We sell laboratory and teaching equipment from a catalogue to schools, universities and small workshops, and they ask us for a motor-driven hand for lessons in robotics and prosthetics.
We need a five-finger right hand of adult size with its own desk stand, 150 a year.

1. It makes a fist, a hook, a pinch between thumb and index finger, and a three-finger grip with the middle finger.
2. In a fist it holds 2.2 kg for ten minutes with the power off.
3. In a hook grip it carries 8 kg for a short lift: power on, fingers already closed, hand held by its wrist.
4. It pinches 0.4 kg between the tips of thumb and index finger.
5. The four empty fingers close fully within 2.5 s. The hand works through a lesson at two grasps a minute.
6. It grips smooth things such as bottles and pens.
7. Students push and knock the fingers, also sideways. They must give way and return, not break.
8. From wrist to middle fingertip it is no longer than 220 mm, and the palm without the thumb is no wider than 100 mm. The foot stays within 120 mm square. Hand and stand together weigh no more than 500 g.
9. It stands unaided, open or closed, and comes off its stand without tools.
10. It runs on our customers' fused 12 V supplies, which give 1 A. On the stand, power enters through the stand. Off the stand, it takes their plug of 3.5 x 1.35 mm.
11. It accepts a micro-USB B plug with a moulding of up to 10.6 x 8.5 mm, and the 3.5 mm four-pole plug of a muscle sensor.
12. A technician can replace a finger with small hand tools.
13. It is used indoors, at 10 to 35 °C.

## Design

**What the grasps ask**

The hook sets the strength. 8 kg is 78 N, so I take 20 N on the middle of each finger's first link. The fist asks 5.4 N there, but with no power. The pinch puts 3.9 N near the fingertip, where the lever is longest.

The grasps need thumb, index and middle finger to move on their own. Ring and little finger only ever close together.

**Four drives for five digits**

A drive in each finger does not fit: a small linear actuator is 15 x 21.5 mm across, and a finger is 17.5 mm deep at its middle joint. The drives therefore lie in the palm and pull tendons.

Five would allow every digit its own motor. At 0.21 A stalled they could draw 1.05 A, more than the supply gives, and no grasp on the list needs the fifth. Four draw 0.84 A. At a pitch of 17.6 mm their bay is 70.8 mm wide, inside a palm of 87 mm.

A servo with a winding drum would need current to hold the fist. I choose bought lead-screw actuators: 100:1, 40 N rated, 50 N peak, 10 mm/s, 20 mm stroke, and 35 N held without power. Each has a potentiometer.

The rods of the finger drives point at the wrist and close the fingers by pushing out. Each carries a printed cap with a grooved nose, round which the tendon loops. Both ends of a loop go to the index finger, and both of another to the middle finger. The third loop has one end in the ring and one in the little finger, so when one of these meets an object the other can go on closing. A conical spring on each of these rods takes up the play in its screw.

**Levers at the joints**

One tendon bends both joints of a finger. A load near the index fingertip acts 84.5 mm from the knuckle but 38 mm from the middle joint, so the middle joint needs about half the lever. The index bores run 5.6 mm under the knuckle's axis, and 1.9 mm and 3.4 mm under the middle joint's on its two sides.

From the rounded mouths I estimate levers at the knuckle of 5.9 mm straight and 9.6 mm bent. Bent, the ring finger has 10.0 mm and the little finger 8.6 mm.

- **Hook:** the middle finger needs 20 x 23.75 / 9.6 = 49.5 N. Ring and little finger together need 20 x 20.25 / 10.0 + 20 x 16.75 / 8.6 = 80 N on one rod.
- **Fist:** the same sums at 5.4 N give 13 N and 22 N, both under the 35 N that the screws hold.
- **Pinch:** the index's middle joint needs 3.9 x 38 / 5.2 = 29 N.

**Hinges that give**

Pinned joints are stiff sideways, so a knock would go straight into their lugs. I use flat TPU ligaments 1.2 mm thick, keyed by ribs into both links and clamped under covers. They need no pins or bearings, and they twist when pushed.

At a middle joint 3.6 mm of strip is free. Bent 92° (1.61 rad), its surface strains by 0.6 x 1.61 / 3.6 = 27%, far below TPU's stretch at break. How many bends it lasts is to be tested.

Bevels on the palm side leave room to close, and the square ends of the covers stop the finger when straight. An extension spring over each joint opens it.

**The thumb's own route**

The thumb hinge lies on the palm's face, 9° off the palm's length. Its drive closes it by pulling in. The tendon turns over a dowel under the rod and another in the cover at the hinge, then enters the thumb. That second dowel, the slot and the mouth share one plane across the hinge, so the line does not rub on their sides.

The pinch acts 59 mm from the hinge. With the thumb wide open the lever is about 7.5 mm, so the tendon needs 3.9 x 59 / 7.5 = 31 N. I estimate 42 to 49 N at the rod after friction, against 50 N peak.

**Prints, ligaments and pads**

There are 28 different rigid shapes. At 150 hands a year I print them in PLA rather than make 28 moulding tools. PLA is stiff and keeps its shape at 35 °C. Phalanges are printed lying down, so their layers run along the tendon.

The nine ligaments are moulded flat in one family tool, so no layer joints cross the thin parts that bend.

The grip pads are soft rubber, a two-part urethane cast cold onto the prints. I do not rely on its bond to PLA. Each finger and thumb pad grips a dovetail, and at the tips it also runs through small arches.

**Palm, board and leads**

The palm is the chassis. Actuators drop in from the back under a motor cover, which carries the 70 x 45 mm control board. Four flat leads pass through a printed tidy to the board's edge. The USB and power sockets open on the thumb edge, the sensor jack on the other.

**Wrist and stand**

A block on the wrist sits in a pocket of the stand and is held by one M3 wing screw. A tenon 22 x 4 mm between block and palm takes shear and twist. The cord enters the back of the stand, and its plug pulls out by hand.

The foot is 99 x 92.5 mm, with a rubber band under it. A flat seat in its front, 20 mm wide and 6 mm above the desk, takes the jaw of a desk clamp.

**Assembly and repair**

1. Cast the pads and melt in the brass inserts.
2. Lay the actuators in the palm.
3. Key in the first links and screw down their ligament cover.
4. Add the outer links, clamp each tendon with its finger straight, then fit springs and covers.
5. Fit the thumb, motor cover, tidy, board, wrist block and back cover.

An outer link comes off after its finger's two covers, its spring screw and the tendon screw. A first link also needs the back cover off, the knuckle springs unhooked and the ligament cover off. A T6 driver, a slotted driver and a 1.3 mm hex key do all of it.

**Check against the brief**

- **Grasps:** met, with three digits driven singly and two together.
- **Fist, 2.2 kg unpowered:** met by calculation with the load at the middle of the first links, 22 N of 35 N on the shared rod. Creep over ten minutes is to be tested.
- **Hook, 8 kg:** missed until a test shows that the shared drive holds. The shared rod needs 80 N, which it cannot drive. A stalled motor and its screw should hold about 85 N, a thin margin. The middle finger's rod needs 49.5 N of its 50 N peak. The wrist's two M2 screws see about 39 N each in a straight pull. But the load hangs about 9 mm in front of the wrist's middle, so if the wrist can't tilt, the front screw sees up to 78 x 20 / 18.5 = 84 N. A slipping rod or a pulled plug would drop the 8 kg, so every hand goes out with a strap from the load to whatever holds the wrist. It is bought 25 mm webbing with a cam buckle, rated for 100 kg, and the instructions have it drawn up almost taut before the lift. It is not in the model yet. Without slack a dropped load pulls with 2 x 78 = 156 N, which leaves reserve for a little slack. If the shared rod slips in the test, its drive needs a screw that holds more, which costs speed or room: its pitch and case then have to be worked out against the 2.5 s and the 17.6 mm between drives. The model has the original screw.
- **Pinch, 0.4 kg:** not shown yet, even with the index bent and a pad friction of 0.5 or more. With friction like the thumb's, the index's 29 N becomes 39 to 46 N of 50 N, before springs and ligaments. The rod's force has to be measured, and the middle joint's lever lengthened if it is too high. Dead straight it would need 56 N and lifts only about 0.35 kg. The wide-open thumb has almost no reserve; closed 68°, as the model pinches, its tendon needs only 3.9 x 59 / 12 = 19 N.
- **Speed and duty:** met. Index and middle finger use about 18.8 mm of stroke, so 1.9 s of the 2.5 s; 7.6 mm/s against the springs would still do. Two grasps a minute run the motors 13% of the time, against 20% allowed.
- **Smooth objects and knocks:** to be tested.
- **Size and mass:** size met. Length is 198 of 220 mm, palm 87 of 100 mm and foot 99 x 92.5 of 120 x 120 mm. The mass is about 410 g, partly estimated, or 490 g with a desk clamp of 80 g, and is still to be weighed with the clamp against the 500 g.
- **Standing and release:** met. Open or fully closed, palm and fingers stay within 41 mm in front and 33 mm behind the middle of a foot that reaches 46 and 43 mm. Even a 100 g thumb 87 mm out would shift the mass only 21 mm. The stand is light, though: even with the mass centred, a push of 4.0 x 43 / 235 = 0.7 N at the fingertips tips it backwards. Even 500 g on a 120 mm foot would tip at 4.9 x 60 / 235 = 1.25 N, so a removable clamp holds the front of the foot to the desk edge. It is a bought aluminium G-clamp with a 50 mm opening and at most 80 g, packed with the hand, and it fits desk tops up to 40 mm. The model has only its seat. Its jaw presses on the seat 38 mm in front of the stand's middle. Tightened to 100 N, it lets the fingertips take 100 x 81 / 235 = 34 N from the front and 100 x 26 / 235 = 11 N from the side. From behind it is only 100 x 8 / 235 = 3.4 N, but such a push folds the open fingers first. These are limits for tipping only. A clamped stand no longer gives way, so 34 N from the front would pull with about 34 x 198 / 18.5 = 364 N at the wrist's front M2 screw, against up to 84 N in the hook. The clamp's grip and the wrist's screws and inserts are to be tested with the knocks.
- **Supply and plugs:** met, with 0.84 A for four stalled motors and at most 0.1 A for the electronics, 0.94 A of 1 A. The USB recess of 13.5 x 9 mm takes the 10.6 x 8.5 mm moulding.
- **Repair:** met with the three tools above.
- **Temperature:** PLA softens from about 55 °C, 20 °C above the warmest room, but the warmth of motors and board in the closed palm has yet to be measured. A hot car would soften the PLA.
- **Other weak spots:** the finger sums leave out tendon friction, return springs and ligaments. The knuckle springs add about 3 N to the shared rod, so 25 N in the fist and 83 N in the hook. The middle finger's rod comes to about 51 N in the hook, just over its peak, so it too must hold rather than drive; the ligaments' share must be measured and added before release. With the palm down, the thumb's spring gives about 13 N mm against 10 to 12 N mm of thumb weight, so it only just stays open; if it droops, it needs a stiffer spring.

design.py (build123d, millimetres) builds the pieces and their assembly, and ends with product, the parts list, where each made piece names the folder of its shop programs. Its other words: bodies: what moves as one, the first standing still; joins: how the copies of a body hold; joints: a tree, each at 0 in the pose drawn; couples: gears, screws, belts and cables; springs: their two ends; cables: drawn only; order: each copy with the way it comes from, and how far; show: about six seconds of the product at work; yearly: how many are made in a year; spec: the ratings, loads, sizes and flows of such a product; drives: what moves each axis; tools: tool points with their payload. Part 1 of 3:

FILE: design.py
"""Five-finger tendon-driven right hand on its desk stand: nine ligament hinges, four linear actuators."""
from collections import namedtuple
from functools import cache
from math import asin, atan2, cos, degrees, dist, hypot, pi, radians, sin, tan

from build123d import *


SUB, AND = Mode.SUBTRACT, Mode.INTERSECT
LOW = (Align.CENTER, Align.CENTER, Align.MIN)
FIT = 0.2  # room between printed pieces
SEAM = 0.1  # from a hinge to a backstop, and each side of a piece that is pushed into its place
TIGHT = 0.2  # how much a ligament is squeezed by its grooves, studs and covers

# Fasteners
INSERT_D, INSERT_L = 3, 4  # heat-set insert M2
WING_INSERT_D, WING_INSERT_L = 4, 5  # heat-set insert M3
HEAD_D, HEAD_H, SINK_D, PASS_D, PILOT_D = 3.8, 1.2, 4.1, 2.3, 1.7  # ISO 14581 M2, its seat, and the hole where it forms its own thread
SINK_EASE = 0.4  # the eased rim of a seat in a digit's cover
DOWEL_D, DOWEL_L, DOWEL_HOLE = 3, 10, 2.98  # ISO 2338 3x10 and its reamed hole
DOWEL_SEAT, CLICK = 3.1, 1.1  # a dowel's printed seat, and how far one moves past a waist to get there
SPRING_SCREW_D, SPRING_PILOT = 1.4, 1.15  # M1.4, which forms its own thread
TENDON_D, TENDON_BORE = 0.7, 1.4
BORE_BEND_R, LIP_R, THUMB_LIP_R = 6, 1, 1.5  # a tendon meets no edge: the bends of its bores, and the lips of their mouths
FUNNEL_D = 2.8  # the mouths that face the knuckles and the thumb's hinge flare all round

# Stand. Rows: z, half width, front, back, fullness in front, fullness behind
WRIST_Z, FOOT_Z = 37, 1
STAND_ROWS = [(FOOT_Z, 49.2, -47.2, 44.7, 2.05, 3.6), (3.4, 49.5, -47.5, 45, 2.05, 3.6), (5.6, 48, -45.8, 43.4, 2.08, 3.6), (7.6, 45, -42, 40, 2.15, 3.6),
              (11, 40, -34.5, 33.5, 2.35, 3.6), (15, 35.5, -27, 26.5, 2.7, 3.6), (20, 32, -20.5, 21, 3.2, 3.6), (25, 30.4, -16.5, 17.5, 3.6, 3.6),
              (31, 30.1, -14.3, 15, 4, 3.6), (WRIST_Z, 31, -14.5, 14.5, 4, 3.6)]
BLOCK = (38, 22, 12)
BLOCK_Z, DECK = WRIST_Z - BLOCK[2], 3
BLOCK_SCREWS = [(-13, -7.5), (13, 7)]  # both go into the palm
TENON, TENON_AT = (22, 4, 2.5), (4, -8)  # on the block: it takes the wrist's shear and twist
HEEL_X, HEEL_Y = (-2.5, 19), 11  # the palm's heel reaches back over the block
WELL_MOUTH, WELL_TOP = (64, 54), (46, 26)  # room for the fingers at the wing screw
BAND_T, BAND_W = 2, 4  # the grip band under the foot
BAND_FRONT, BAND_BACK, BAND_CORNER = 46, 43, 27
DESK_SEAT_W, DESK_SEAT_Y, DESK_SEAT_Z = 20, -30, 6  # a flat in the front of the foot for a desk clamp's jaw: width, inner end, height
WRIST_PLUG_AT, WRIST_SOCKET, WRIST_PLUG = (-12, 4.5), (8, 6.5, 11), (5.8, 4.5, 6.85)  # JST PH, two poles
PLUG_IN, PLUG_GRIP = 5, 0.04
SOCKET_Z = BLOCK_Z - DECK  # the wrist socket reaches through the deck
CORD_D, CORD_HOLE, CORD_Z = 4, 7.6, 7.5  # the hole passes the cord's plug
GRIP_Y, GRIP_L, GRIP_FLANGE, GRIP_RING = 25, 7, (10, 1.5), (8.6, 3.5, 5)  # cord grip: seat, length, flange, and its ring's diameter and edges
GRIP_D, GRIP_BORE = CORD_HOLE + 0.4, CORD_D - 0.5  # before it is pushed home

# Palm. Its frame lies in the seam between palm and back cover: x to the thumb, y to the back, z up the seam.
SEAM_Y, TILT = -4, 12
PALM = Pos(0, SEAM_Y, WRIST_Z) * Rot(-TILT, 0, 0)
# Rows, as the hand stands: z, left, right, widest line, back, the front at each of PALM_STATIONS, fullness in front and behind
PALM_STATIONS = (-32, -18, -3, 14, 30)
PALM_ROWS = [(WRIST_Z, -31, 31, 0, 14.5, -14.5, -14.5, -14.5, -14.5, -14.5, 4, 3.6),
             (41, -35, 34.3, 0, 18.5, -17, -17.3, -17.3, -17.2, -17, 4, 3.6),
             (46, -38, 37.6, 0.5, 23, -20, -21.3, -21.5, -21, -19.8, 4, 3.6),
             (53, -40, 39.6, 2, 26.3, -21.5, -24, -24, -21.5, -18.8, 4, 3.6),
             (62, -41.1, 41, 3.5, 29, -20, -22.5, -23, -19.5, -17, 4, 3.6),
             (75, -42.3, 42.2, 6, 31.5, -16.5, -17.5, -20, -16.5, -14.3, 4, 3.6),
             (88, -43.1, 43, 8.5, 32.7, -13, -12.8, -15, -13.5, -11.8, 4.1, 3.7),
             (100, -43.6, 43.3, 11, 33, -10.3, -9, -10, -10.3, -9.8, 4.2, 3.8),
             (113, -43.8, 43, 13.5, 32.5, -7.3, -7.3, -7.3, -7.3, -7, 4.2, 4),
             (124, -43.7, 42, 15.5, 31, -2.5, -3, -3.3, -3.3, -3, 4.2, 4.2),
             (133, -43.4, 41, 17, 29, 3, 1.5, 1, 1, 1.5, 4.2, 4.5),
             (144, -43, 39.8, 18.5, 25.5, 11, 10, 9.5, 9.5, 10, 4.2, 4.8)]
WALL, PAD_T = 2, 2.2
PAD_EDGE, PAD_FOOT_Z, PAD_DROP, PAD_LIP, PAD_CORNER = 4, 46, 10, 8.6, 5  # from the seam, above the floor, under the knuckles, from the seam on their bevel
PAD_KEYS, PAD_KEY_D, PAD_KEY_FLOOR = [*((x, z) for x in (-28, -14) for z in (24, 43)), *((x, z) for x in (-28, -14, 4, 26) for z in (62, 77))], 7, -14.2

# Fingers. A link's frame lies in its hinge: x along the hinge, y to the back, z along the link.
LEAN, FINGER_PITCH, MIDDLE_X = 7, 20.2, 8.4
KNUCKLES = Pos(0, -2.8, 104.7) * Rot(TILT + LEAN, 0, 0)
Finger = namedtuple("Finger", "name fan proximal distal belly knuckle_bend joint_bend strands depth actuator")
# The depth of the bores at a knuckle sets the tendon's lever. Ring and little finger share a loop, so their levers go with their lengths and both strands pull alike.
INDEX = Finger("Index", 4, 46.5, 46, 12.6, 75, 84, (-3.2, 3.2), 5.6, 3)
MIDDLE = Finger("Middle", 0, 47.5, 48, 12.8, 75, 84, (-3.2, 3.2), 5.6, 2)
RING = Finger("Ring", -4, 40.5, 43, 12.2, 68, 75, (0,), 6.2, 0)
LITTLE = Finger("Little", -9, 33.5, 39, 11.4, 66, 66, (0,), 5, 0)
FINGERS = (INDEX, MIDDLE, RING, LITTLE)
KNUCKLE_RANGE, JOINT_RANGE, THUMB_RANGE = 85, 92, 85
FINGER_W, KNUCKLE_H, JOINT_H, END_DEPTH = 19, 11.5, 8.3, 9.2
NAIL = 12.5  # the tip beyond the distal cover
MITRE_GAP, MITRE_LAND = 1.3, 0.5  # from a hinge to where the bevels start, and their blunt edge
SCALLOP_BEVEL = 39  # the palm's top, under each finger
CUSPS = [(0, 0.02), (11, 1.2), (17, 0.1), (24, 0.1)]  # depth, and how far it stands higher between the fingers: the cusps blend out in the pad
PAD_DEPTH, PAD_FROM, PAD_TO, PAD_R = 4.6, 11.3, 11, 5
RIDGE_W, RIDGE_DEPTH, RIDGE_END, DOVETAIL = 9.6, 7.2, 28.3, 15  # the ridge under a pad: its root, its face, its end in a distal link, and how its flanks lean out
TIP_KEY_W, TIP_KEY_H, TIP_KEY_SHORT = 5, 2.5, 3.3  # a narrower ridge runs on to just short of the fingertip
LOOP_R, LOOP_PITCH, LOOP_END = 1.5, 4.6, 3.2  # arches across it, through which the urethane closes into loops
EXIT_DEPTH, JOINT_DEPTH = 1.9, 3.4  # the bores before and beyond a middle joint: half the knuckle's lever, for half its moment
EXIT_BEND = 7.5  # so far before that joint the bore levels out
PALM_AIM = (0.5, 3.4)  # beyond a finger's depth, and under its knuckle by so much more: there a bore in the palm crosses its strand's line
LIG_T, LIG_W, LIG_BEND_R = 1.2, 18.9, 1.6  # ligament
FACE = LIG_T / 2
RIB_AT, RIB_W, RIB_H, BEAD_W = 5.2, 1.4, 1.5, 1
HINGE_RIB_W, HINGE_RIB_H, SCOOP_W, SCOOP_FLOOR = 0.8, 2.8, 11, 1.5  # at the middle joints the rib is scooped under the tendon
KEY_GAP = 9.2  # before a middle joint the key rib is broken where the bores pass
JOINT_NECK, NECK_BED = (2 * (MITRE_GAP + MITRE_LAND), 0.3), 4  # there the ligament's back is relieved beside the spring, so that the short lever bends it as readily as a knuckle
TAB, DISTAL_TAB, COMB_NECK = 6.6, 15.5, 1.5  # the ligament's reach into the palm and the distal link, and where its fingers part
BOSS_BACK, BOSS_D, BOSS_TOP, ISLAND_TOP, PROXIMAL_HEAD = 23, 6.6, 2.5, 1.4, 8.2
DISTAL_SCREW, DISTAL_HEAD = 17.5, 5.2
ANCHOR_AT, ANCHOR_WELL_D, ANCHOR_WELL_L, ANCHOR_HEAD_D, ANCHOR_SIDE = 23.3, 7.8, 5.6, 4.6, 3.2  # the tendon screw
ANCHOR_HEAD, ANCHOR_TURNS, TURN_PITCH = 0.3, 2, 0.5  # under its head lie two turns of each end, pressed flat
TUNNEL_W, TUNNEL_TOP, TUNNEL_R = 7.8, 6.8, 3
SPRING_D, SPRING_WIRE, SPRING_TURNS = 3.5, 0.45, 32  # 0.46 N/mm: 3.3 N with a knuckle straight, 5 N with it shut
POST_D, POST_AT, POST_Y, POST_TOP, POST_LEAN = 2, 17.2, 4, 5.8, 15  # a spring's loop before its hinge
JOINT_POST_AT = 15  # nearer at a middle joint, to suit its short lever: 2.3 N straight, 3.7 N shut
SHOULDER_D, SHOULDER_TOP = 4.2, POST_Y - 0.4  # the loop lies on it
HOOK_AT, HOOK_Y, HOOK_D, HOOK_TOP, HOOK_HEAD, HOOK_ROOM = RIB_AT, 3.3, 3.6, 2.6, 3.9, 5.6  # its other loop, on an M1.4 screw in a stud beyond the hinge
CLAMP_TOP, CLAMP_L, CLAMP_ROW, CLAMP_SIDE = 5.8, 20, 12.5, 6.6  # finger ligament cover

# Thumb. Its frame lies in its hinge like a finger's, with x towards the wrist.
THUMB_SLANT, THUMB_BEVEL, THUMB_GAP, THUMB_BLEND_R = 9, 52, 0.8, 4
THUMB = Pos(20.6, -18.2, 32.5) * Rot(0, 90 - THUMB_SLANT, 0)
# Rows, as the hand stands: a point on the inner edge, one on the outer edge, half the thickness in front and behind, fullness
THUMB_ROWS = [(14, -11, 91.5, 21, -19.5, 52, 14, 6, 3), (25, -11.5, 95, 30.5, -19.5, 54.5, 15, 7, 2.9), (32, -12.5, 96.5, 41.5, -19, 57.5, 15, 9.5, 2.7),
              (40.5, -13.5, 99.5, 51.5, -17.5, 63.5, 14.7, 11.5, 2.6), (47.5, -14.5, 102.5, 59.5, -16.5, 77.5, 13.7, 11.8, 2.6),
              (54, -15.5, 105.3, 67.5, -16.5, 88, 12.4, 11.5, 2.7), (60.5, -16, 109.5, 74.3, -16, 97, 11.6, 11.2, 2.8),
              (65.3, -16, 116.5, 78, -16, 105.8, 11.1, 11, 2.8), (67.4, -15.5, 122.5, 80.3, -15.5, 116, 10.5, 10.5, 2.9),
              (68.7, -15, 127.2, 84.6, -15, 124, 8.8, 8.8, 3), (70.2, -15, 130, 87.3, -15, 128.4, 6, 6, 3), (74.7, -15, 131.3, 83.3, -15, 131.3, 2, 2, 2.5)]
THUMB_TIP = (PALM * THUMB).inverse() * Pos(62.8, -16, 97) * Rot(0, 30, 0) * Rot(0, 0, -90)  # on the top cover's seat, y out of it
THUMB_COVER_L, THUMB_SCREW, THUMB_HEAD, THUMB_ANCHOR = 28, 17, 6.5, 6.5
THUMB_PAD_LINE = [(-18, 4), (-4.6, 0.8), (-2.9, 7.5), (-2.7, 23), (-0.3, 44), (-18, 44)]
THUMB_RIDGE = (6, 2.6, 6.2)  # width, root and depth of the dovetail under the pad
THUMB_KEY = (-2, 12)  # the ridge with arches that follows it, along the pad line's last slope
STUD_D, INSERT_STUD_D = 5.2, 6  # stand through the ligament round each screw and insert
THUMB_LIG = (40, 16, 13.5)  # along the hinge, under the cover, under the thumb
THUMB_CLAMP_W, THUMB_CLAMP_T, THUMB_CLAMP_SCREWS = 29, 1.9, [(-9, 9.2), (9, 9.2)]
MOUNT_X, MOUNT_L, MOUNT_CORNER, MOUNT_BEVEL = (-20.6, 21.6), 26.6, 9, 40  # thumb ligament cover
MOUNT_DOME_R, MOUNT_TOP = 38, (2, -13.5, -11)
MOUNT_SCREWS, MOUNT_HEAD = [(-13.6, -12.3), (10.5, -12.3)], 6.2
THUMB_NECK = (2.6, 0.4)  # a groove along the hinge, which lets the wide ligament bend as easily as a finger's
THUMB_HOOK_AT, THUMB_HOOK_TOP = 6.2, 3.4  # the heavy thumb's spring is drawn further than a knuckle's, and its screws hold both loops down on taller studs
THUMB_HOOK_Y = (THUMB_HOOK_TOP + HOOK_HEAD) / 2
THUMB_LINE = 14.7  # along the hinge: the cover's window and the thumb's mouth lie in one plane, not askew, so that the tendon touches neither's sides
GUIDE, GUIDE_SUNK = Vector(THUMB_LINE, -4.6, -16), 0.2  # the dowel in the cover over which the tendon turns towards the thumb
GUIDE_LEAD = 4  # so far before that dowel the bore bends into the window's plane
WINDOW_W, WINDOW_DEPTHS, WINDOW_END = 1.6, (5.8, 10), 12  # the slot by which the tendon leaves the cover
THUMB_EXIT, THUMB_KNEE = (THUMB_LINE, -7.9, 6.5), 17  # where the tendon enters the thumb, and how far it runs straight
THUMB_LANE, THUMB_LANE_W = (-0.7, THUMB_ANCHOR - 3.5), 2.6  # the open groove from which it runs anticlockwise onto its screw

# Actuators of the PQ12 kind, rods towards the wrist: ring and little finger, thumb, middle finger, index
ACTUATOR_PITCH, ACTUATOR_MIDDLE, ACTUATOR_Y, ACTUATOR_Z = 17.6, -1, -6, 82
ACTUATOR_X = [ACTUATOR_MIDDLE + (k - 1.5) * ACTUATOR_PITCH for k in range(4)]
THUMB_ACTUATOR = 1
CASE_W, CASE_FRONT, CASE_BACK, CASE_FROM, CASE_TO, CASE_R = 15, -6.5, 15, 3, 33.5, 4
EYES, STROKE, EYE_R, LUG_W, ROD_W, ROD_L, LIP_D, LIP_FROM, LIP_TO = 42, 20, 3, 4, 5, 36, 8, -4.5, -3.5
CONE_R, CONE_TIP_R, CONE_WIRE, CONE_TURNS = 5.7, 3.5, 0.4, 5
CAP_W, CAP_T, CAP_NOSE, CAP_R, CAP_GROOVE, CAP_BED, STRAND_X = 17, 8, 7.2, 6.5, 0.75, 5, 8.1
BAY_W, TUB_FLOOR, TUB_FROM, RIB_TOP = 3 * ACTUATOR_PITCH + CAP_W + 1, -11.2, 12, -7.4
THUMB_X, RAIL_IN, RAIL_FROM = ACTUATOR_X[THUMB_ACTUATOR], DOWEL_L / 2 + 0.3, 13.3  # two rails flank the thumb's rod
WRAP_R = (DOWEL_D + TENDON_D) / 2
IDLER_Z = 9  # the dowel under the thumb's rod

# Motor cover, board and back cover
LID_Y, LID_T, LID_W, LID_FROM, LID_PIN = ACTUATOR_Y + CASE_BACK, 1.6, 66, 33, (ACTUATOR_MIDDLE, 82.3)
LID_SCREW, TAIL_W, TAIL_FROM, TAIL_RIB = (4, 7.5), 9, 4, (1.5, 2.7)  # its ribbed tail lies in a slot of the palm's heel
LEAD_Z, LEAD_W, TIDY_PEG_D, TIDY_PEGS = 74, 7, 3, (-18.6, 16.6)
TIDY_SLOT = 4.2  # length of the second peg's slot, which takes up the scatter of the two prints
BOARD_W, BOARD_H, BOARD_T, BOARD_R, BOARD_Y, BOARD_Z = 70, 45, 1.6, 2, 14.3, 43
BOARD = Plane((0, BOARD_Y, BOARD_Z), x_dir=(-1, 0, 0), z_dir=(0, 1, 0)).location
BOARD_PEGS, BOARD_RESTS, PEG_D, BOARD_HOLE, BOARD_HEAD = [(-28, 51), (28, 51)], [(-19, 36), (19, 36)], 2, 2.2, 19.4
SIDE_SCREWS, SIDE_HEAD = [(37.6, 77), (-38.9, 77)], 11
KNUCKLE_SCREWS, KNUCKLE_HEAD = [(14.3, 92), (-17.4, 91)], 12.4
USB_Z, USB_AXIS, BARREL_Z, BARREL_AXIS, JACK_Z, JACK_AXIS = 41.6, 1.3, 26.4, 3.6, 27.5, 2.5
SOCKET_X, JACK_NOSE = BOARD_W / 2 + 1, 2
SOCKET_PEGS = [(1, BARREL_Z, (2.15, 7.15), 1), (-1, JACK_Z, (2.5, 9.5), 1.5)]  # edge, height, depths behind the mouth, hole
USB_RECESS, USB_MOUTH, PORT_RECESS, PORT_D = (13.5, 9, 2.5), (9.2, 4.2), 10.5, 7.8  # the recess takes a micro-USB B plug's largest overmould, 10.6 x 8.5
USB_X, USB_GAP, USB_WALL = SOCKET_X - 0.35, 1.25, 0.9  # the socket's face, and from it to the recess's floor: a mated plug leaves 1.3
HEADER_X, FLAT_SOCKET = -12, (11, 5.4, 1.9)
PLUG_D, LEAD_D = 7.4, 2.4
SENSOR_LEAD = [(-83.5, 8, 50), (-103, 0, 39.8), (-121, -8.5, 29.4)]  # its cord, as the hand stands
SENSOR_SOCKET_WAY = (-21, -19.5, -17.5)


# ---------------------------------------------------------------- shapes that several pieces use

RING_POINTS = 28


def ring(n_front, n_back):
    """Points round a unit superellipse, from the middle of its back: 2 is an ellipse, 5 nearly square."""
    points = []
    for k in range(RING_POINTS):
        t = pi / 2 + 2 * pi * k / RING_POINTS
        n = n_back if sin(t) > 0 else n_front
        r = (abs(cos(t)) ** n + abs(sin(t)) ** n) ** (-1 / n)
        points.append((r * cos(t), r * sin(t)))
    return points


def blend(places, values, at):
    """A smooth curve through the values that never overshoots them."""
    at = min(max(at, places[0]), places[-1])
    rates = [(v - u) / (b - a) for a, b, u, v in zip(places, places[1:], values, values[1:])]
    slopes = [rates[0], *(2 * p * q / (p + q) if p * q > 0 else 0 for p, q in zip(rates, rates[1:])), rates[-1]]
    k = max(i for i in range(len(rates)) if places[i] <= at)
    h = places[k + 1] - places[k]
    t = (at - places[k]) / h
    return (1 - t) ** 2 * ((1 + 2 * t) * values[k] + t * h * slopes[k]) + t * t * ((3 - 2 * t) * values[k + 1] + (t - 1) * h * slopes[k + 1])


def outline(points):
    return Wire([Edge.make_spline(points + points[:1], parameters=list(range(len(points) + 1)))])


def skin(rows, section, count):
    """A loft through sections at even steps along the rows."""
    run = [0]
    for a, b in zip(rows, rows[1:]):
        run.append(run[-1] + dist(a, b))
    even = [[blend(run, column, run[-1] * k / (count - 1)) for column in zip(*rows)] for k in range(count)]
    return Solid.make_loft([outline(section(*row)) for row in even])


def point(frame, *xyz):
    return (frame * Pos(*xyz)).position


def facing(place, way):
    return Plane(place, z_dir=way).location


def bore(a, b, d):
    """A round bar from a to b."""
    a, b = Vector(a), Vector(b)
    return Solid.make_cylinder(d / 2, (b - a).length, Plane(a, z_dir=b - a))


def slab(x0, x1, y0, y1, z0, z1):
    return Solid.make_box(x1 - x0, y1 - y0, z1 - z0, Plane((x0, y0, z0)))


def upright(x, z, y0, y1, d):
    """A boss or a hole along y."""
    return bore((x, y0, z), (x, y1, z), d)


def plan(y):
    """The sketch plane at y, with x and z as its axes; it faces the palm side."""
    return Plane.XZ.offset(-y)


def screw_seat(place, below, above=12):
    """Counterbore, countersink and clearance hole for an M2 screw whose head is at this place."""
    cone = HEAD_H - (PASS_D - 2) / 2
    with BuildPart() as seat:
        with BuildSketch(Plane.XZ):
            Polygon((0, -below), (PASS_D / 2, -below), (PASS_D / 2, -cone), (SINK_D / 2, (SINK_D - PASS_D) / 2 - cone), (SINK_D / 2, above), (0, above), align=None)
        revolve(axis=Axis.Z)
    return seat.part.moved(place)


def eased_rim(body, z):
    """What the rim of a screw's seat loses, square to the back of a digit."""
    at, out = max(body.find_intersection_points(Axis((0, 0, z), (0, 1, 0))), key=lambda hit: hit[0].Y)
    return Solid.make_cone(SINK_D / 2 - SINK_EASE, SINK_D / 2 + 2 * SINK_EASE, 3 * SINK_EASE, Plane(at - out * 2 * SINK_EASE, z_dir=out))


def from_back(x, y, z):
    return facing((x, y, z), (0, 1, 0))


def channel(points, run_out=2, bend_r=BORE_BEND_R):
    """A tendon's bore through these points, with round bends, carried on past both ends."""
    path = [Vector(p) for p in points]
    path[0] += (path[0] - path[1]).normalized() * run_out
    path[-1] += (path[-1] - path[-2]).normalized() * run_out
    if len(path) == 2:
        return bore(*path, TENDON_BORE)
    with BuildPart() as way:
        with BuildLine() as line:
            FilletPolyline(*path, radius=bend_r)
        with BuildSketch(Plane(path[0], z_dir=path[1] - path[0])):
            Circle(TENDON_BORE / 2)
        sweep(path=line.line)
    return way.part


Mouth = namedtuple("Mouth", "plane lip bevel r")


def mouth(inner, outer, turn, on_bevel, bevel, r=LIP_R):
    """Where a bore that runs from inner to outer opens in a bevel, and its tendon turns. In its plane x leaves the bore and y is the side that the tendon bears on."""
    inner, turn, bevel = Vector(inner), Vector(turn), Vector(bevel)
    way = (Vector(outer) - inner).normalized()
    plane = Plane(inner + way * ((Vector(on_bevel) - inner).dot(bevel) / way.dot(bevel)), x_dir=way, z_dir=way.cross(turn))
    out, across = Vector(bevel.dot(way), bevel.dot(plane.y_dir)).normalized(), TENDON_BORE / 2 + r - 0.03
    return Mouth(plane, Vector(-(r + out.Y * across) / out.X, across), out, r)


def lip(mouth):
    """What a mouth loses so that its bore blends into the bevel."""
    with BuildPart() as relief:
        with BuildSketch(mouth.plane):
            Polygon((mouth.lip.X, 0), mouth.bevel * 0.3, mouth.lip + mouth.bevel * (mouth.r + 0.3), mouth.lip, align=None)
            with Locations(mouth.lip):
                Circle(mouth.r, mode=SUB)
        extrude(amount=TENDON_BORE / 2 - 0.1, both=True)
    return relief.part


def funnel(mouth):
    """What a mouth loses to flare all round, with its lip's radius."""
    centre = mouth.lip + Vector(0.1, -0.05)
    with BuildPart() as flare:
        with BuildSketch(mouth.plane):
            with Locations((centre.X, 0)):
                Rectangle(3 * FUNNEL_D, FUNNEL_D / 2, align=(Align.MIN, Align.MIN))
            with Locations(centre):
                Circle(mouth.r, mode=SUB)
        revolve(axis=Axis(mouth.plane.origin, mouth.plane.x_dir))
    return flare.part


def pulley(mouth):
    """A lip's centre, and the radius at which the tendon runs on it."""
    return mouth.plane.from_local_coords(mouth.lip), mouth.r + TENDON_D / 2


def taut(a, ra, b, rb):
    """A line from a round at a to one at b, seen along the hinge: its two ends and its heading. A radius counts positive on the line's palm side."""
    run = b - a
    heading = degrees(atan2(-run.Y, run.Z) - asin((rb - ra) / hypot(run.Y, run.Z)))
    side = point(Rot(heading, 0, 0), 0, -1, 0)
    return a - side * ra, b - side * rb, heading


def mitre(z, way, angle=45, gap=MITRE_GAP):
    """What a link loses on the palm side of the hinge at z; it lies towards way from there."""
    land, far = ((-FACE - depth, z + way * (gap + depth / tan(radians(angle)))) for depth in (MITRE_LAND, 20))
    with BuildPart() as wedge:
        with BuildSketch(Plane.YZ):
            Polygon((0, z - way * 20), (0, land[1]), land, far, (far[0], z - way * 20), align=None)
        extrude(amount=30, both=True)
    return wedge.part


def rib(z, width, groove=False):
    """A ligament's key rib with the bead behind it that its cover squeezes, or the groove that the rib is pressed into."""
    with BuildPart() as key:
        with BuildSketch(Plane.YZ):
            with Locations((-FACE, z)):
                SlotOverall(2 * (RIB_H + FIT * groove), RIB_W - TIGHT * groove)
            Rectangle(2 * (FACE + RIB_H + 1), 200, align=(Align.MAX, Align.CENTER), mode=AND)
            if not groove:
                with Locations((0, z)):
                    Rectangle(FACE + TIGHT, BEAD_W, align=(Align.MIN, Align.CENTER))
        extrude(amount=width / 2, both=True)
    return key.part


def key_gap(z, room=0, width=KEY_GAP):
    """The middle of a key rib, where the tendon passes close under the ligament before a middle joint, or where the thumb's stud stands."""
    return slab(-width / 2 - room, width / 2 + room, -FACE - 2 * RIB_H, -FACE, z - RIB_W, z + RIB_W)


def tunnel(z0, z1, top=TUNNEL_TOP):
    """The arch in which a spring lies."""
    with BuildPart() as arch:
        with BuildSketch(Plane.XY.offset(z0)) as section:
            Rectangle(TUNNEL_W, top, align=(Align.CENTER, Align.MIN))
            fillet(section.vertices().group_by(Axis.Y)[-1], TUNNEL_R)
        extrude(amount=z1 - z0)
    return arch.part


def spring_post(z):
    """The short pin on a spring's shoulder; it leans away from the hinge, so that the spring's loop stays down."""
    with BuildPart() as post:
        with BuildSketch(plan(SHOULDER_TOP)):
            with Locations((0, z + (POST_Y - SHOULDER_TOP) * tan(radians(POST_LEAN)))):
                Circle(POST_D / 2)
        extrude(amount=(POST_TOP - SHOULDER_TOP) / cos(radians(POST_LEAN)), dir=point(Rot(-POST_LEAN, 0, 0), 0, 1, 0))
    return post.part


def hook_stud(z, top=HOOK_TOP):
    """It stands through the ligament and its key rib, and takes a spring's M1.4 screw."""
    return upright(0, z, -FACE - RIB_H - 2 * FIT, top, HOOK_D)


def hook_pilot(z, top=HOOK_TOP):
    return upright(0, z, HOOK_HEAD - 5.6, top, SPRING_PILOT)


def anchor_seat(ends):
    """The floor of a tendon screw's well."""
    return ANCHOR_HEAD - ends * ANCHOR_TURNS * TURN_PITCH


def ridge(width, root, depth):
    """The section of the dovetail that keys a pad to its link."""
    tip = width / 2 + (depth - root) * tan(radians(DOVETAIL))
    with BuildSketch() as face:
        Polygon((width / 2, 0), (-width / 2, 0), (-width / 2, -root), (-tip, -depth), (tip, -depth), (width / 2, -root), align=None)
        fillet(face.vertices().group_by(Axis.Y)[0], 0.6)
    return face.sketch


def tip_key(z0, z1):
    """The ridge under a pad's tip, standing on y = 0. The urethane runs through its arches, so that the pad can neither peel nor slide off without tearing."""
    last = z1 - LOOP_END
    with BuildPart() as key:
        with BuildSketch(Plane.XY.offset(z0 - 1)):
            with Locations((0, 1)):
                add(ridge(TIP_KEY_W, 1, 1 + TIP_KEY_H))
        extrude(amount=z1 - z0 + 1)
        with BuildSketch(Plane.YZ):
            with Locations(*[(0, last - k * LOOP_PITCH) for k in range(1 + int((last - z0 - LOOP_R - FIT) / LOOP_PITCH))]):
                Circle(LOOP_R)
        extrude(amount=TIP_KEY_W, both=True, mode=SUB)
    return key.part


# ---------------------------------------------------------------- the fingers' places, springs and tendons

def knuckle_corners():
    """The ends of the four knuckle hinges, from the little finger's edge to the index's, as x and z in the ligament's plane."""
    corners = [Vector(MIDDLE_X - FINGER_PITCH / 2, 0, 0), Vector(MIDDLE_X + FINGER_PITCH / 2, 0, 0)]
    corners.append(corners[-1] + point(Rot(0, INDEX.fan, 0), FINGER_PITCH, 0, 0))
    for finger in (RING, LITTLE):
        corners.insert(0, corners[0] - point(Rot(0, finger.fan, 0), FINGER_PITCH, 0, 0))
    return corners


def root(finger):
    """A finger's knuckle in the palm's frame."""
    k = FINGERS[::-1].index(finger)
    a, b = knuckle_corners()[k:k + 2]
    return KNUCKLES * Pos((a + b) / 2) * Rot(0, finger.fan, 0)


def proximal_frame(finger):
    return PALM * root(finger) * Rot(finger.knuckle_bend, 0, 0)


def joint_frame(finger):
    return proximal_frame(finger) * Pos(0, 0, finger.proximal)


def distal_frame(finger):
    return joint_frame(finger) * Rot(finger.joint_bend, 0, 0)


def spring_way(bend, post_at, post_y=POST_Y, hook_at=HOOK_AT, hook_y=HOOK_Y, inside=0):
    """A spring's centre line, or a line on its palm side, in the frame of the link before its hinge: from the post, round the ligament's bend, to the screw."""
    post, hook = Vector(0, post_y, -post_at), point(Rot(bend, 0, 0), 0, hook_y, hook_at)
    if not bend:
        return Wire([Edge.make_line(*taut(post, -inside, hook, -inside)[:2])])
    centre, r = Vector(0, -LIG_BEND_R, -LIG_BEND_R * tan(radians(bend / 2))), LIG_BEND_R + FACE + SPRING_D / 2 - inside
    (start, on, _), (off, end, _) = taut(post, -inside, centre, r), taut(centre, r, hook, -inside)
    return Wire([Edge.make_line(start, on), Edge.make_tangent_arc(on, on - start, off), Edge.make_line(off, end)])


def take_up(before, after, bend):
    """The tendon that a hinge gives up when it bends, between the rounds by which it leaves one link and enters the next."""
    def length(angle):
        start, end, heading = taut(*before, point(Rot(angle, 0, 0), *after[0]), after[1])
        return hypot(end.Y - start.Y, end.Z - start.Z) + radians(before[1] * heading + after[1] * (angle - heading))

    return length(0) - length(bend)


def finger_travel(finger):
    x = finger.strands[0]
    near, far = (pulley(m) for m in proximal_mouths(finger, x))
    return (take_up(pulley(palm_mouths(finger)[0]), near, finger.knuckle_bend)
            + take_up((far[0] - Vector(0, 0, finger.proximal), far[1]), pulley(distal_mouth(x)), finger.joint_bend))


def rod_out(k):
    """How far actuator k stands out: a loop round the cap draws in the mean of its two strands."""
    travels = [finger_travel(f) for f in FINGERS if f.actuator == k]
    return round(sum(travels) / len(travels), 1) if travels else STROKE


def case_frame(k):
    return Pos(ACTUATOR_X[k], ACTUATOR_Y, ACTUATOR_Z) * Rot(0, 180, 0)


def rod_frame(k):
    return case_frame(k) * Pos(0, 0, EYES + rod_out(k))


def palm_ways(finger):
    """Each strand's way through the top of the palm: from beside its actuator to the knuckle's bevel."""
    sides = (-1, 1) if len(finger.strands) == 2 else (1,) if finger is RING else (-1,)
    entries = [Vector(ACTUATOR_X[finger.actuator] + side * STRAND_X, ACTUATOR_Y, ACTUATOR_Z - CASE_FROM + 1) for side in sides]
    return [[entry - Vector(0, 0, 1), entry, point(root(finger), x, *(-finger.depth - more for more in PALM_AIM))] for entry, x in zip(entries, finger.strands)]


def palm_mouths(finger):
    """In the knuckle's frame."""
    into, turn = root(finger).inverse(), point(Rot(finger.knuckle_bend / 2, 0, 0), 0, 0, 1)
    return [mouth(point(into, way[1]), point(into, way[2]), turn, (0, -FACE, -MITRE_GAP), point(Rot(SCALLOP_BEVEL, 0, 0), 0, 0, 1)) for way in palm_ways(finger)]


def proximal_way(finger, x):
    return [Vector(x, -finger.depth, RIB_AT), *(Vector(x, -EXIT_DEPTH, finger.proximal - short) for short in (EXIT_BEND, MITRE_GAP))]


def proximal_mouths(finger, x):
    near, bend, far = proximal_way(finger, x)
    return [mouth(bend, near, (0, -1, 0), (0, -FACE, MITRE_GAP), (0, -1, -1)), mouth(bend, far, (0, -1, 0), (0, -FACE, finger.proximal - MITRE_GAP), (0, -1, 1))]


def distal_way(x):
    """A strand's way past the cover screw to the tendon screw's well. A single strand takes the side from which it runs on anticlockwise."""
    side, ends = x or -ANCHOR_SIDE, 2 if x else 1
    swerve = [] if x else [(0, -JOINT_DEPTH, RIB_AT + 3.7)]
    return [(x, -JOINT_DEPTH, RIB_AT), *swerve, (side, -JOINT_DEPTH, DISTAL_SCREW - 2.5), (side * 0.9, anchor_seat(ends) + 0.4, ANCHOR_AT - 1.5)]


def distal_mouth(x):
    near, far = distal_way(x)[:2]
    return mouth(far, near, (0, -1, 0), (0, -FACE, MITRE_GAP), (0, -1, -1))


# ---------------------------------------------------------------- fingers

def link_section(z, half, mid, back, front):
    return [(half * c, mid + s * (back - mid if s > 0 else front + mid), z) for c, s in ring(2.8, 2.6)]


@cache
def proximal_skin(finger):
    length, half = finger.proximal, FINGER_W / 2
    rows = [(z, half - 0.1 * z / length, 0, KNUCKLE_H + (JOINT_H - KNUCKLE_H) * z / length, front) for z, front in
            [(0, END_DEPTH), (PAD_FROM - 2, END_DEPTH + 0.7), (0.48 * length, finger.belly), (length - PAD_TO + 1.5, END_DEPTH + 0.4), (length, END_DEPTH)]]
    return skin(rows, link_section, 14)


@cache
def distal_skin(finger):
    length = finger.distal
    # z, half width, widest line, back, front
    rows = [(0, 9.4, 0, JOINT_H - 0.2, END_DEPTH), (9, 9.35, 0, 7.3, 9.6), (16, 9.25, 0, 6.4, 11.4), (0.56 * length, 9.1, 0, 5.2, 9.4), (length - NAIL, 8.9, -0.3, 4, 10),
            (length - 7.5, 8.55, -0.8, 3.2, 9.8), (length - 4, 7.5, -1.4, 2.7, 9), (length - 1.6, 5.6, -1.8, 2.1, 7.6),
            (length - 0.4, 3.1, -2, 0.7, 5.4), (length, 1, -2, -1, 3.1)]
    return skin(rows, link_section, 30)


@cache
def pad_room(z0, z1, core_end):
    """The part of a link that is urethane: all beyond the pad's depth, less the ridge that keys it and carries the tendon."""
    with BuildPart() as room:
        with BuildSketch(Plane.YZ):
            with BuildLine():
                FilletPolyline((-16, z0), (-PAD_DEPTH, z0), (-PAD_DEPTH, z1), (-16, z1), radius=3.5, close=True)
            make_face()
        extrude(amount=FINGER_W, both=True)
        with BuildSketch(plan(0)):
            with Locations((0, (z0 + z1) / 2)):
                RectangleRounded(FINGER_W + FIT, z1 - z0, PAD_R)
        extrude(amount=20, mode=AND)
        with BuildSketch(Plane.XY.offset(z0 - 1)):
            add(ridge(RIDGE_W, PAD_DEPTH, RIDGE_DEPTH))
        extrude(amount=core_end - z0 + 1, mode=SUB)
    return room.part


def proximal_pad_room(finger):
    return pad_room(PAD_FROM, finger.proximal - PAD_TO, finger.proximal)


@cache
def distal_pad_room(finger):
    with BuildPart() as room:
        add(pad_room(PAD_FROM, finger.distal + 6, RIDGE_END))
        add(tip_key(RIDGE_END, finger.distal - TIP_KEY_SHORT).moved(Pos(0, -PAD_DEPTH, 0)), mode=SUB)
    return room.part


def island(finger, room=0):
    """The raised strip on a proximal phalanx that carries one spring's stud, the cover's boss and the other spring's post."""
    boss, post = finger.proximal - BOSS_BACK, finger.proximal - JOINT_POST_AT
    with BuildSketch() as face:
        for near, far, width in ((HOOK_AT, boss, HOOK_D), (boss, post, BOSS_D)):
            with Locations((0, (near + far) / 2)):
                SlotCenterToCenter(far - near, width + room, rotation=90)
    return face.sketch


@cache
def proximal_blank(finger):
    with BuildPart() as blank:
        add(proximal_skin(finger))
        split(bisect_by=plan(-FACE))
        add([mitre(0, 1), mitre(finger.proximal, -1)], mode=SUB)
    return blank.part


@cache
def make_proximal(finger):
    length, post = finger.proximal, finger.proximal - JOINT_POST_AT
    with BuildPart() as phalanx:
        add(proximal_blank(finger))
        add(proximal_pad_room(finger), mode=SUB)
        add([rib(RIB_AT, 2 * FINGER_W, groove=True), rib(length - RIB_AT, 2 * FINGER_W, groove=True) - key_gap(length - RIB_AT)], mode=SUB)
        with BuildSketch(plan(ISLAND_TOP)):
            add(island(finger))
        extrude(amount=ISLAND_TOP + FACE + RIB_H + 2 * FIT)
        add([upright(0, HOOK_AT, ISLAND_TOP, HOOK_TOP, HOOK_D), upright(0, length - BOSS_BACK, ISLAND_TOP, BOSS_TOP, BOSS_D)])
        add([upright(0, post, ISLAND_TOP, SHOULDER_TOP, SHOULDER_D), spring_post(post)])
        add([upright(0, length - BOSS_BACK, BOSS_TOP - INSERT_L - 1, BOSS_TOP, INSERT_D), hook_pilot(HOOK_AT)], mode=SUB)
        for x in finger.strands:
            add(channel(proximal_way(finger, x)), mode=SUB)
            add([lip(m) for m in proximal_mouths(finger, x)], mode=SUB)
            add(funnel(proximal_mouths(finger, x)[0]), mode=SUB)
    return phalanx.part


@cache
def make_proximal_pad(finger):
    with BuildPart() as pad:
        add(proximal_blank(finger))
        add(proximal_pad_room(finger), mode=AND)
    return pad.part


@cache
def make_proximal_cover(finger):
    length = finger.proximal
    boss = length - BOSS_BACK
    with BuildPart() as cover:
        add(proximal_skin(finger))
        add(slab(-FINGER_W, FINGER_W, FACE, 20, SEAM, length - SEAM), mode=AND)
        add([tunnel(0, HOOK_AT + HOOK_D / 2 + FIT, HOOK_ROOM), tunnel(boss + BOSS_D / 2 + FIT, length)], mode=SUB)
        with BuildSketch(plan(BOSS_TOP)):
            add(island(finger, 2 * SEAM))
        extrude(amount=BOSS_TOP, mode=SUB)
        add(screw_seat(from_back(0, PROXIMAL_HEAD, boss), PROXIMAL_HEAD), mode=SUB)
        add(eased_rim(proximal_skin(finger), boss), mode=SUB)
    return cover.part


@cache
def make_distal(finger):
    length, seat = finger.distal, anchor_seat(len(finger.strands))
    with BuildPart() as phalanx:
        add(distal_skin(finger))
        add(slab(-FINGER_W, FINGER_W, FACE, 20, -1, length - NAIL), mode=SUB)
        with BuildSketch(plan(FACE + 1)):
            with Locations((0, DISTAL_TAB + SEAM)):
                Rectangle(2 * FINGER_W, 2 * DISTAL_TAB, align=(Align.CENTER, Align.MAX))
            with Locations((0, DISTAL_SCREW)):
                Circle(BOSS_D / 2, mode=SUB)
        extrude(amount=LIG_T + 1, mode=SUB)
        add([mitre(0, 1), distal_pad_room(finger), rib(RIB_AT, 2 * FINGER_W, groove=True)], mode=SUB)
        add(hook_stud(HOOK_AT))
        add([upright(0, DISTAL_SCREW, -5.5, FACE, INSERT_D), hook_pilot(HOOK_AT)], mode=SUB)
        with BuildSketch(plan(FACE)):
            with Locations((0, ANCHOR_AT)):
                SlotOverall(ANCHOR_WELL_D, ANCHOR_WELL_L)
        extrude(amount=FACE - seat, mode=SUB)
        add(upright(0, ANCHOR_AT, seat - INSERT_L - 0.8, seat, INSERT_D), mode=SUB)
        for x in finger.strands:
            add(channel(distal_way(x)), mode=SUB)
            add(lip(distal_mouth(x)), mode=SUB)
    return phalanx.part


@cache
def make_distal_pad(finger):
    with BuildPart() as pad:
        add(distal_skin(finger))
        add(distal_pad_room(finger), mode=AND)
    return pad.part


@cache
def make_distal_cover(finger):
    with BuildPart() as cover:
        add(distal_skin(finger))
        add(slab(-FINGER_W, FINGER_W, FACE, 20, SEAM, finger.distal - NAIL - FIT), mode=AND)
        add(tunnel(0, HOOK_AT + HOOK_D / 2 + FIT, HOOK_ROOM), mode=SUB)
        add(upright(0, ANCHOR_AT, 0, 2.2, ANCHOR_HEAD_D), mode=SUB)
        add(screw_seat(from_back(0, DISTAL_HEAD, DISTAL_SCREW), DISTAL_HEAD), mode=SUB)
        add(eased_rim(distal_skin(finger), DISTAL_SCREW), mode=SUB)
    return cover.part


def ligament(bend, after):
    tab = point(Rot(-bend, 0, 0), 0, 0, -TAB)
    with BuildPart() as strip:
        with BuildSketch(Plane.YZ):
            with BuildLine():
                if bend:
                    FilletPolyline((tab.Y, tab.Z), (0, 0), (0, after), radius=LIG_BEND_R)
                else:
                    Line((0, -TAB), (0, after))
            trace(line_width=LIG_T)
            with Locations(Rot(0, 0, -bend / 2) * Pos(-(HINGE_RIB_H + FACE / 2) / 2, 0)):
                SlotOverall(HINGE_RIB_H - FACE / 2, HINGE_RIB_W)
        extrude(amount=LIG_W / 2, both=True)
        add([rib(RIB_AT, LIG_W), rib(-RIB_AT, LIG_W).moved(Rot(-bend, 0, 0))])
    return strip.part


def comb_back(finger):
    """A finger's share of the comb's back, which runs along the knuckles."""
    k = FINGERS.index(finger)

    def edge(other, depth):
        return FINGER_PITCH / 2 - depth * tan(radians(abs(FINGERS[other].fan - finger.fan) / 2)) if other in range(len(FINGERS)) else LIG_W / 2

    with BuildPart() as back:
        add([slab(-FINGER_W, FINGER_W, -FACE, FACE, -TAB, 0), rib(-RIB_AT, 2 * FINGER_W)])
        with BuildSketch(plan(0)):
            Polygon(*((-edge(k + 1, depth), -depth) for depth in (COMB_NECK, TAB)), *((edge(k - 1, depth), -depth) for depth in (TAB, COMB_NECK)), align=None)
        extrude(amount=HINGE_RIB_H, both=True, mode=AND)
    return back.part


@cache
def make_knuckle_ligament(finger, flat=False):
    bend = 0 if flat else finger.knuckle_bend
    with BuildPart() as strip:
        add([ligament(bend, finger.proximal - TAB), comb_back(finger).moved(Rot(-bend, 0, 0))])
        with BuildSketch(plan(0)):
            add(island(finger, -TIGHT))
        extrude(amount=HINGE_RIB_H, both=True, mode=SUB)
    return strip.part


def joint_neck(bend):
    """What a middle joint's ligament loses from its back, on both sides of the spring's bed."""
    (length, depth), half = JOINT_NECK, radians(bend / 2)
    leg = length / 2 + LIG_BEND_R * (tan(half) - half)
    back = [(p.Y, p.Z) for p in (point(Rot(-bend, 0, 0), 0, FACE, -leg), point(Rot(-bend / 2, 0, 0), 0, FACE / cos(half), 0), Vector(0, FACE, leg))]
    with BuildPart() as relief:
        with BuildSketch(Plane.YZ.offset(NECK_BED / 2)):
            with BuildLine():
                if bend:
                    FilletPolyline(*back, radius=LIG_BEND_R + FACE)
                else:
                    Line(back[0], back[-1])
            trace(line_width=2 * depth)
        extrude(amount=LIG_W / 2)
        mirror(about=Plane.YZ)
    return relief.part


@cache
def make_joint_ligament(bend):
    with BuildPart() as strip:
        add(ligament(bend, DISTAL_TAB))
        add([joint_neck(bend), key_gap(-RIB_AT, SEAM).moved(Rot(-bend, 0, 0))], mode=SUB)
        add([upright(0, z, -HINGE_RIB_H, LIG_T, d - TIGHT) for z, d in ((HOOK_AT, HOOK_D), (DISTAL_SCREW, BOSS_D))], mode=SUB)
        with BuildSketch(Plane(Rot(-bend / 2, 0, 0))):
            with Locations((0, -SCOOP_FLOOR)):
                SlotOverall(SCOOP_W, HINGE_RIB_H, align=(Align.CENTER, Align.MAX))
        extrude(amount=HINGE_RIB_W / 2 + 0.05, both=True, mode=SUB)
    return strip.part


# ---------------------------------------------------------------- palm and back

@cache
def palm_skin(inset=0, upright_under=None):
    """The outside of palm and back cover as one body, or the surface that lies inset under it and may run straight down from a height."""
    into = PALM.inverse()

    def section(z, left, right, mid, back, *rest):
        fronts, points = rest[:-2], []
        for c, s in ring(*rest[-2:]):
            x = (left + right) / 2 + c * (right - left) / 2
            points.append(point(into, x, mid + s * (back - mid if s > 0 else mid - blend(PALM_STATIONS, fronts, x)), z))
        return points

    rows = []
    for k, row in enumerate(PALM_ROWS):
        a, b = PALM_ROWS[max(k - 1, 0)], PALM_ROWS[min(k + 1, len(PALM_ROWS) - 1)]
        inward = (0, 1, -1, 0, -1, 1, 1, 1, 1, 1, 0, 0)
        rows.append([v + way * inset * hypot(1, (q - p) / (b[0] - a[0])) for v, way, p, q in zip(row, inward, a, b)])
    if upright_under:
        heights, *columns = zip(*rows)
        lowest = [blend(heights, column, upright_under) for column in columns]
        rows = [[WRIST_Z, *lowest], [upright_under, *lowest], *(row for row in rows if row[0] > upright_under)]
    return skin(rows, section, 22)


def knuckle_line(drop=0, beyond=8):
    """The knuckle hinges as one line of x and z, carried on past both edges."""
    c = knuckle_corners()
    c = [c[0] + (c[0] - c[1]).normalized() * beyond, *c, c[-1] + (c[-1] - c[-2]).normalized() * beyond]
    return [(p.X, p.Z - drop) for p in c]


@cache
def above_knuckles(drop, depth=FACE):
    """All that lies beyond a line under the knuckles, from the back to a depth in front of the ligament."""
    line = knuckle_line(drop)
    with BuildPart() as beyond:
        with BuildSketch(plan(20)):
            Polygon(line[0], *line[2:-2], line[-1], (line[-1][0], 20), (line[0][0], 20), align=None)
        extrude(amount=20 + depth)
    return beyond.part.moved(KNUCKLES)


@cache
def knuckle_bevel():
    """The palm's top, scalloped so that each closing finger nests in it."""
    with BuildPart() as bevel:
        for depth, sag in CUSPS:
            line = knuckle_line(MITRE_GAP + depth * tan(radians(SCALLOP_BEVEL)) + CUSPS[0][1] - sag)
            with BuildSketch(plan(-FACE - depth)):
                with BuildLine():
                    Polyline(line[-2], line[-1], (line[-1][0], 20), (line[0][0], 20), line[0], line[1])
                    for a, b in zip(line[1:-2], line[2:-1]):
                        SagittaArc(a, b, -sag)
                make_face()
        loft(ruled=True)
    return bevel.part.moved(KNUCKLES)


def clamp_plan(room):
    """The outline of the finger ligament cover."""
    top, low = knuckle_line(SEAM, -1.2), knuckle_line(CLAMP_L, -1.2)
    with BuildSketch() as face:
        Polygon(top[0], *top[2:-2], top[-1], (top[-1][0] - 2, low[-1][1]), *low[2:-2][::-1], (top[0][0] + 4.5, low[0][1]), align=None)
        if room:
            offset(amount=room, kind=Kind.INTERSECTION)
    return face.sketch

@cache
def clamp_room(top=FACE + SEAM):
    """Room for the knuckle ligaments, up to this height, and for their cover."""
    with BuildPart() as room:
        with BuildSketch(plan(CLAMP_TOP)):
            add(clamp_plan(FIT))
        extrude(amount=CLAMP_TOP - FACE)
        line = knuckle_line(TAB + SEAM, 0)
        with BuildSketch(plan(top)):
            Polygon(*line[1:-1], (line[-1][0] + 0.4, 4), (line[0][0] - 1.8, 4), align=None)
        extrude(amount=top + FACE)
    return room.part.moved(KNUCKLES)


def clamp_screws():
    """Where the four M2x10 of the finger ligament cover stand, at the cover's underside."""
    return [root(f) * Pos(CLAMP_SIDE * (-1 if f in (INDEX, MIDDLE) else 1), FACE, -CLAMP_ROW) for f in FINGERS]


def mount_plan(room=0):
    """The outline of the thumb ligament cover."""
    (x0, x1), length = MOUNT_X, MOUNT_L + room
    with BuildSketch() as face:
        Polygon((x0 - room, 0), (x0 - room, -length), (x1 + room, -length), (x1 + room, 0), align=None)
        fillet(face.vertices().group_by(Axis.Y)[0], MOUNT_CORNER + room)
    return face.sketch


@cache
def mount_room():
    """Room on the palm for the thumb's ligament cover, its ligament and its clamp."""
    with BuildPart() as room:
        with BuildSketch(plan(FACE)):
            add(mount_plan(SEAM))
        extrude(amount=20)
        add(slab(MOUNT_X[0] - SEAM, MOUNT_X[1] + SEAM, -20, FACE + 0.3, -0.5, 30))
        add(slab(-THUMB_CLAMP_W / 2 - 0.4, THUMB_CLAMP_W / 2 + 0.4, 0, FACE + THUMB_CLAMP_T + 0.4, 0, THUMB_LIG[2] + 0.5))
    return room.part.moved(THUMB)


@cache
def tub(wall=0):
    """The room in which rods and caps travel, or that room with a wall round it."""
    half = BAY_W / 2 + wall
    with BuildPart() as room:
        with BuildSketch(plan(10)):
            with Locations((ACTUATOR_MIDDLE, TUB_FROM - wall)):
                RectangleRounded(2 * half, 80, CAP_R + 0.5 + wall, align=(Align.CENTER, Align.MIN))
        extrude(amount=10 - TUB_FLOOR + wall)
        fillet(room.edges().group_by(Axis.Y)[0], 2.5 + wall)
        split(bisect_by=Plane.XY.offset(ACTUATOR_Z - CASE_TO - FIT), keep=Keep.BOTTOM)
    return room.part


@cache
def palm_pad_room():
    """The part of the palm that is urethane: a layer over its face that wraps round both edges and up the knuckles' bevel, keyed by undercut sockets."""
    foot = (PAD_FOOT_Z - WRIST_Z) / cos(radians(TILT))
    slope = tan(radians(TILT))
    top = [(p.X, p.Z - PAD_DROP) for p in (point(KNUCKLES, x, 0, z) for x, z in knuckle_line(0, 12))]
    with BuildPart() as lip:
        add(knuckle_bevel().moved(Pos(0, 1.2, -0.9)))
        split(bisect_by=plan(-PAD_LIP))
    with BuildPart() as key:
        Cone(PAD_KEY_D / 2, PAD_KEY_D / 2 - 9 * tan(radians(DOVETAIL)), 9, align=LOW)
        fillet(key.edges().group_by(Axis.Z)[0], 0.8)
    with BuildPart() as room:
        with BuildSketch(Plane.YZ) as side:
            Polygon((-40, foot - 40 * slope), (-PAD_EDGE, foot - PAD_EDGE * slope), (-PAD_EDGE, 88), (-PAD_EDGE - 8, 98), (-40, 98), align=None)
            fillet(side.vertices().group_by(Axis.X)[-1], PAD_CORNER)
        extrude(amount=50, both=True)
        with BuildSketch(plan(0)):
            Polygon((top[0][0], -10), (top[-1][0], -10), (top[-1][0], top[-1][1] - 2), *top[-3:1:-1], (top[0][0], top[0][1] - 1), align=None)
        extrude(amount=40, mode=AND)
        add(palm_skin(PAD_T, PAD_FOOT_Z + 2), mode=SUB)
        add(tub(1), mode=SUB)
        add([key.part.moved(facing((x, PAD_KEY_FLOOR, z), (0, -1, 0))) for x, z in PAD_KEYS])
        add(lip.part)
        with BuildSketch(Plane(THUMB * plan(8).location)):
            add(mount_plan())
            with Locations((MOUNT_X[0], -1)):
                Rectangle(THUMB_CLAMP_W / 2 + 1.5 - MOUNT_X[0], THUMB_LIG[2] + 2.5, align=(Align.MIN, Align.MIN))
        extrude(amount=30, mode=SUB)
    return room.part


@cache
def palm_blank():
    with BuildPart() as blank:
        add(palm_skin())
        split(bisect_by=plan(0))
        add(knuckle_bevel(), mode=SUB)
        add(mount_room(), mode=SUB)
    return blank.part


@cache
def make_palm_pad():
    with BuildPart() as pad:
        add(palm_blank())
        add(palm_pad_room(), mode=AND)
    return pad.part


def case_section(room=0):
    with BuildSketch() as face:
        with Locations((0, (CASE_FRONT + CASE_BACK) / 2)):
            RectangleRounded(CASE_W + 2 * room, CASE_BACK - CASE_FRONT, CASE_R)
    return face.sketch


def block_screws():
    """The connector block's two screws at the wrist face, pointing out of the hand, in the palm's frame."""
    return [PALM.inverse() * facing((x, y, WRIST_Z), (0, 0, -1)) for x, y in BLOCK_SCREWS]


def insert_hole(place, depth=INSERT_L + 1.5):
    return bore(place.position, point(place, 0, 0, -depth), INSERT_D)


def heel(room=0):
    """The part of the palm that reaches back under the back cover, in the palm's frame."""
    (x0, x1), y0 = HEEL_X, SEAM_Y - 1
    with BuildPart() as block:
        with BuildSketch(Plane.XY.offset(WRIST_Z - room)) as face:
            Polygon((x0 - room, y0), (x1 + room, y0), (x1 + room, HEEL_Y + room), (x0 - room, HEEL_Y + room), align=None)
            fillet(face.vertices().group_by(Axis.Y)[-1], 2 + room)
        extrude(amount=2 * TUB_FROM)
        split(bisect_by=Plane(PALM * Pos(0, 0, TUB_FROM + room)), keep=Keep.BOTTOM)
    return block.part.moved(PALM.inverse())


def thumb_run():
    """The thumb's tendon runs from the dowel under its rod to the one in the ligament cover, with one easy bend, so that it meets both squarely.
    Gives the first dowel's frame, with x along the run and z along the dowel, and the run's start, bend and end."""
    under_rod = Vector(THUMB_X, ACTUATOR_Y, IDLER_Z - WRAP_R)
    _, on_guide, heading = taut(point(THUMB.inverse(), under_rod), 0, GUIDE, -WRAP_R)
    bend, end = (point(THUMB * Pos(on_guide) * Rot(heading, 0, 0), 0, 0, z) for z in (-GUIDE_LEAD, 0))
    way = Vector(bend.X - THUMB_X, bend.Y - ACTUATOR_Y).normalized()
    idler = Plane(under_rod + (way + Vector(0, 0, 1)) * WRAP_R, x_dir=way, z_dir=way.cross(Vector(0, 0, 1)))
    rise = degrees(asin((bend - under_rod).normalized().Z))
    return idler.location, [point(idler.location * Rot(0, 0, rise), 0, -WRAP_R, 0), bend, end]


IDLER, THUMB_RUN = thumb_run()
LID_DOWEL_FLOOR = LID_Y + LID_T - FIT - DOWEL_L
LID_DOWEL = from_back(LID_PIN[0], LID_DOWEL_FLOOR + FIT / 2, LID_PIN[1])  # in the middle of its end play
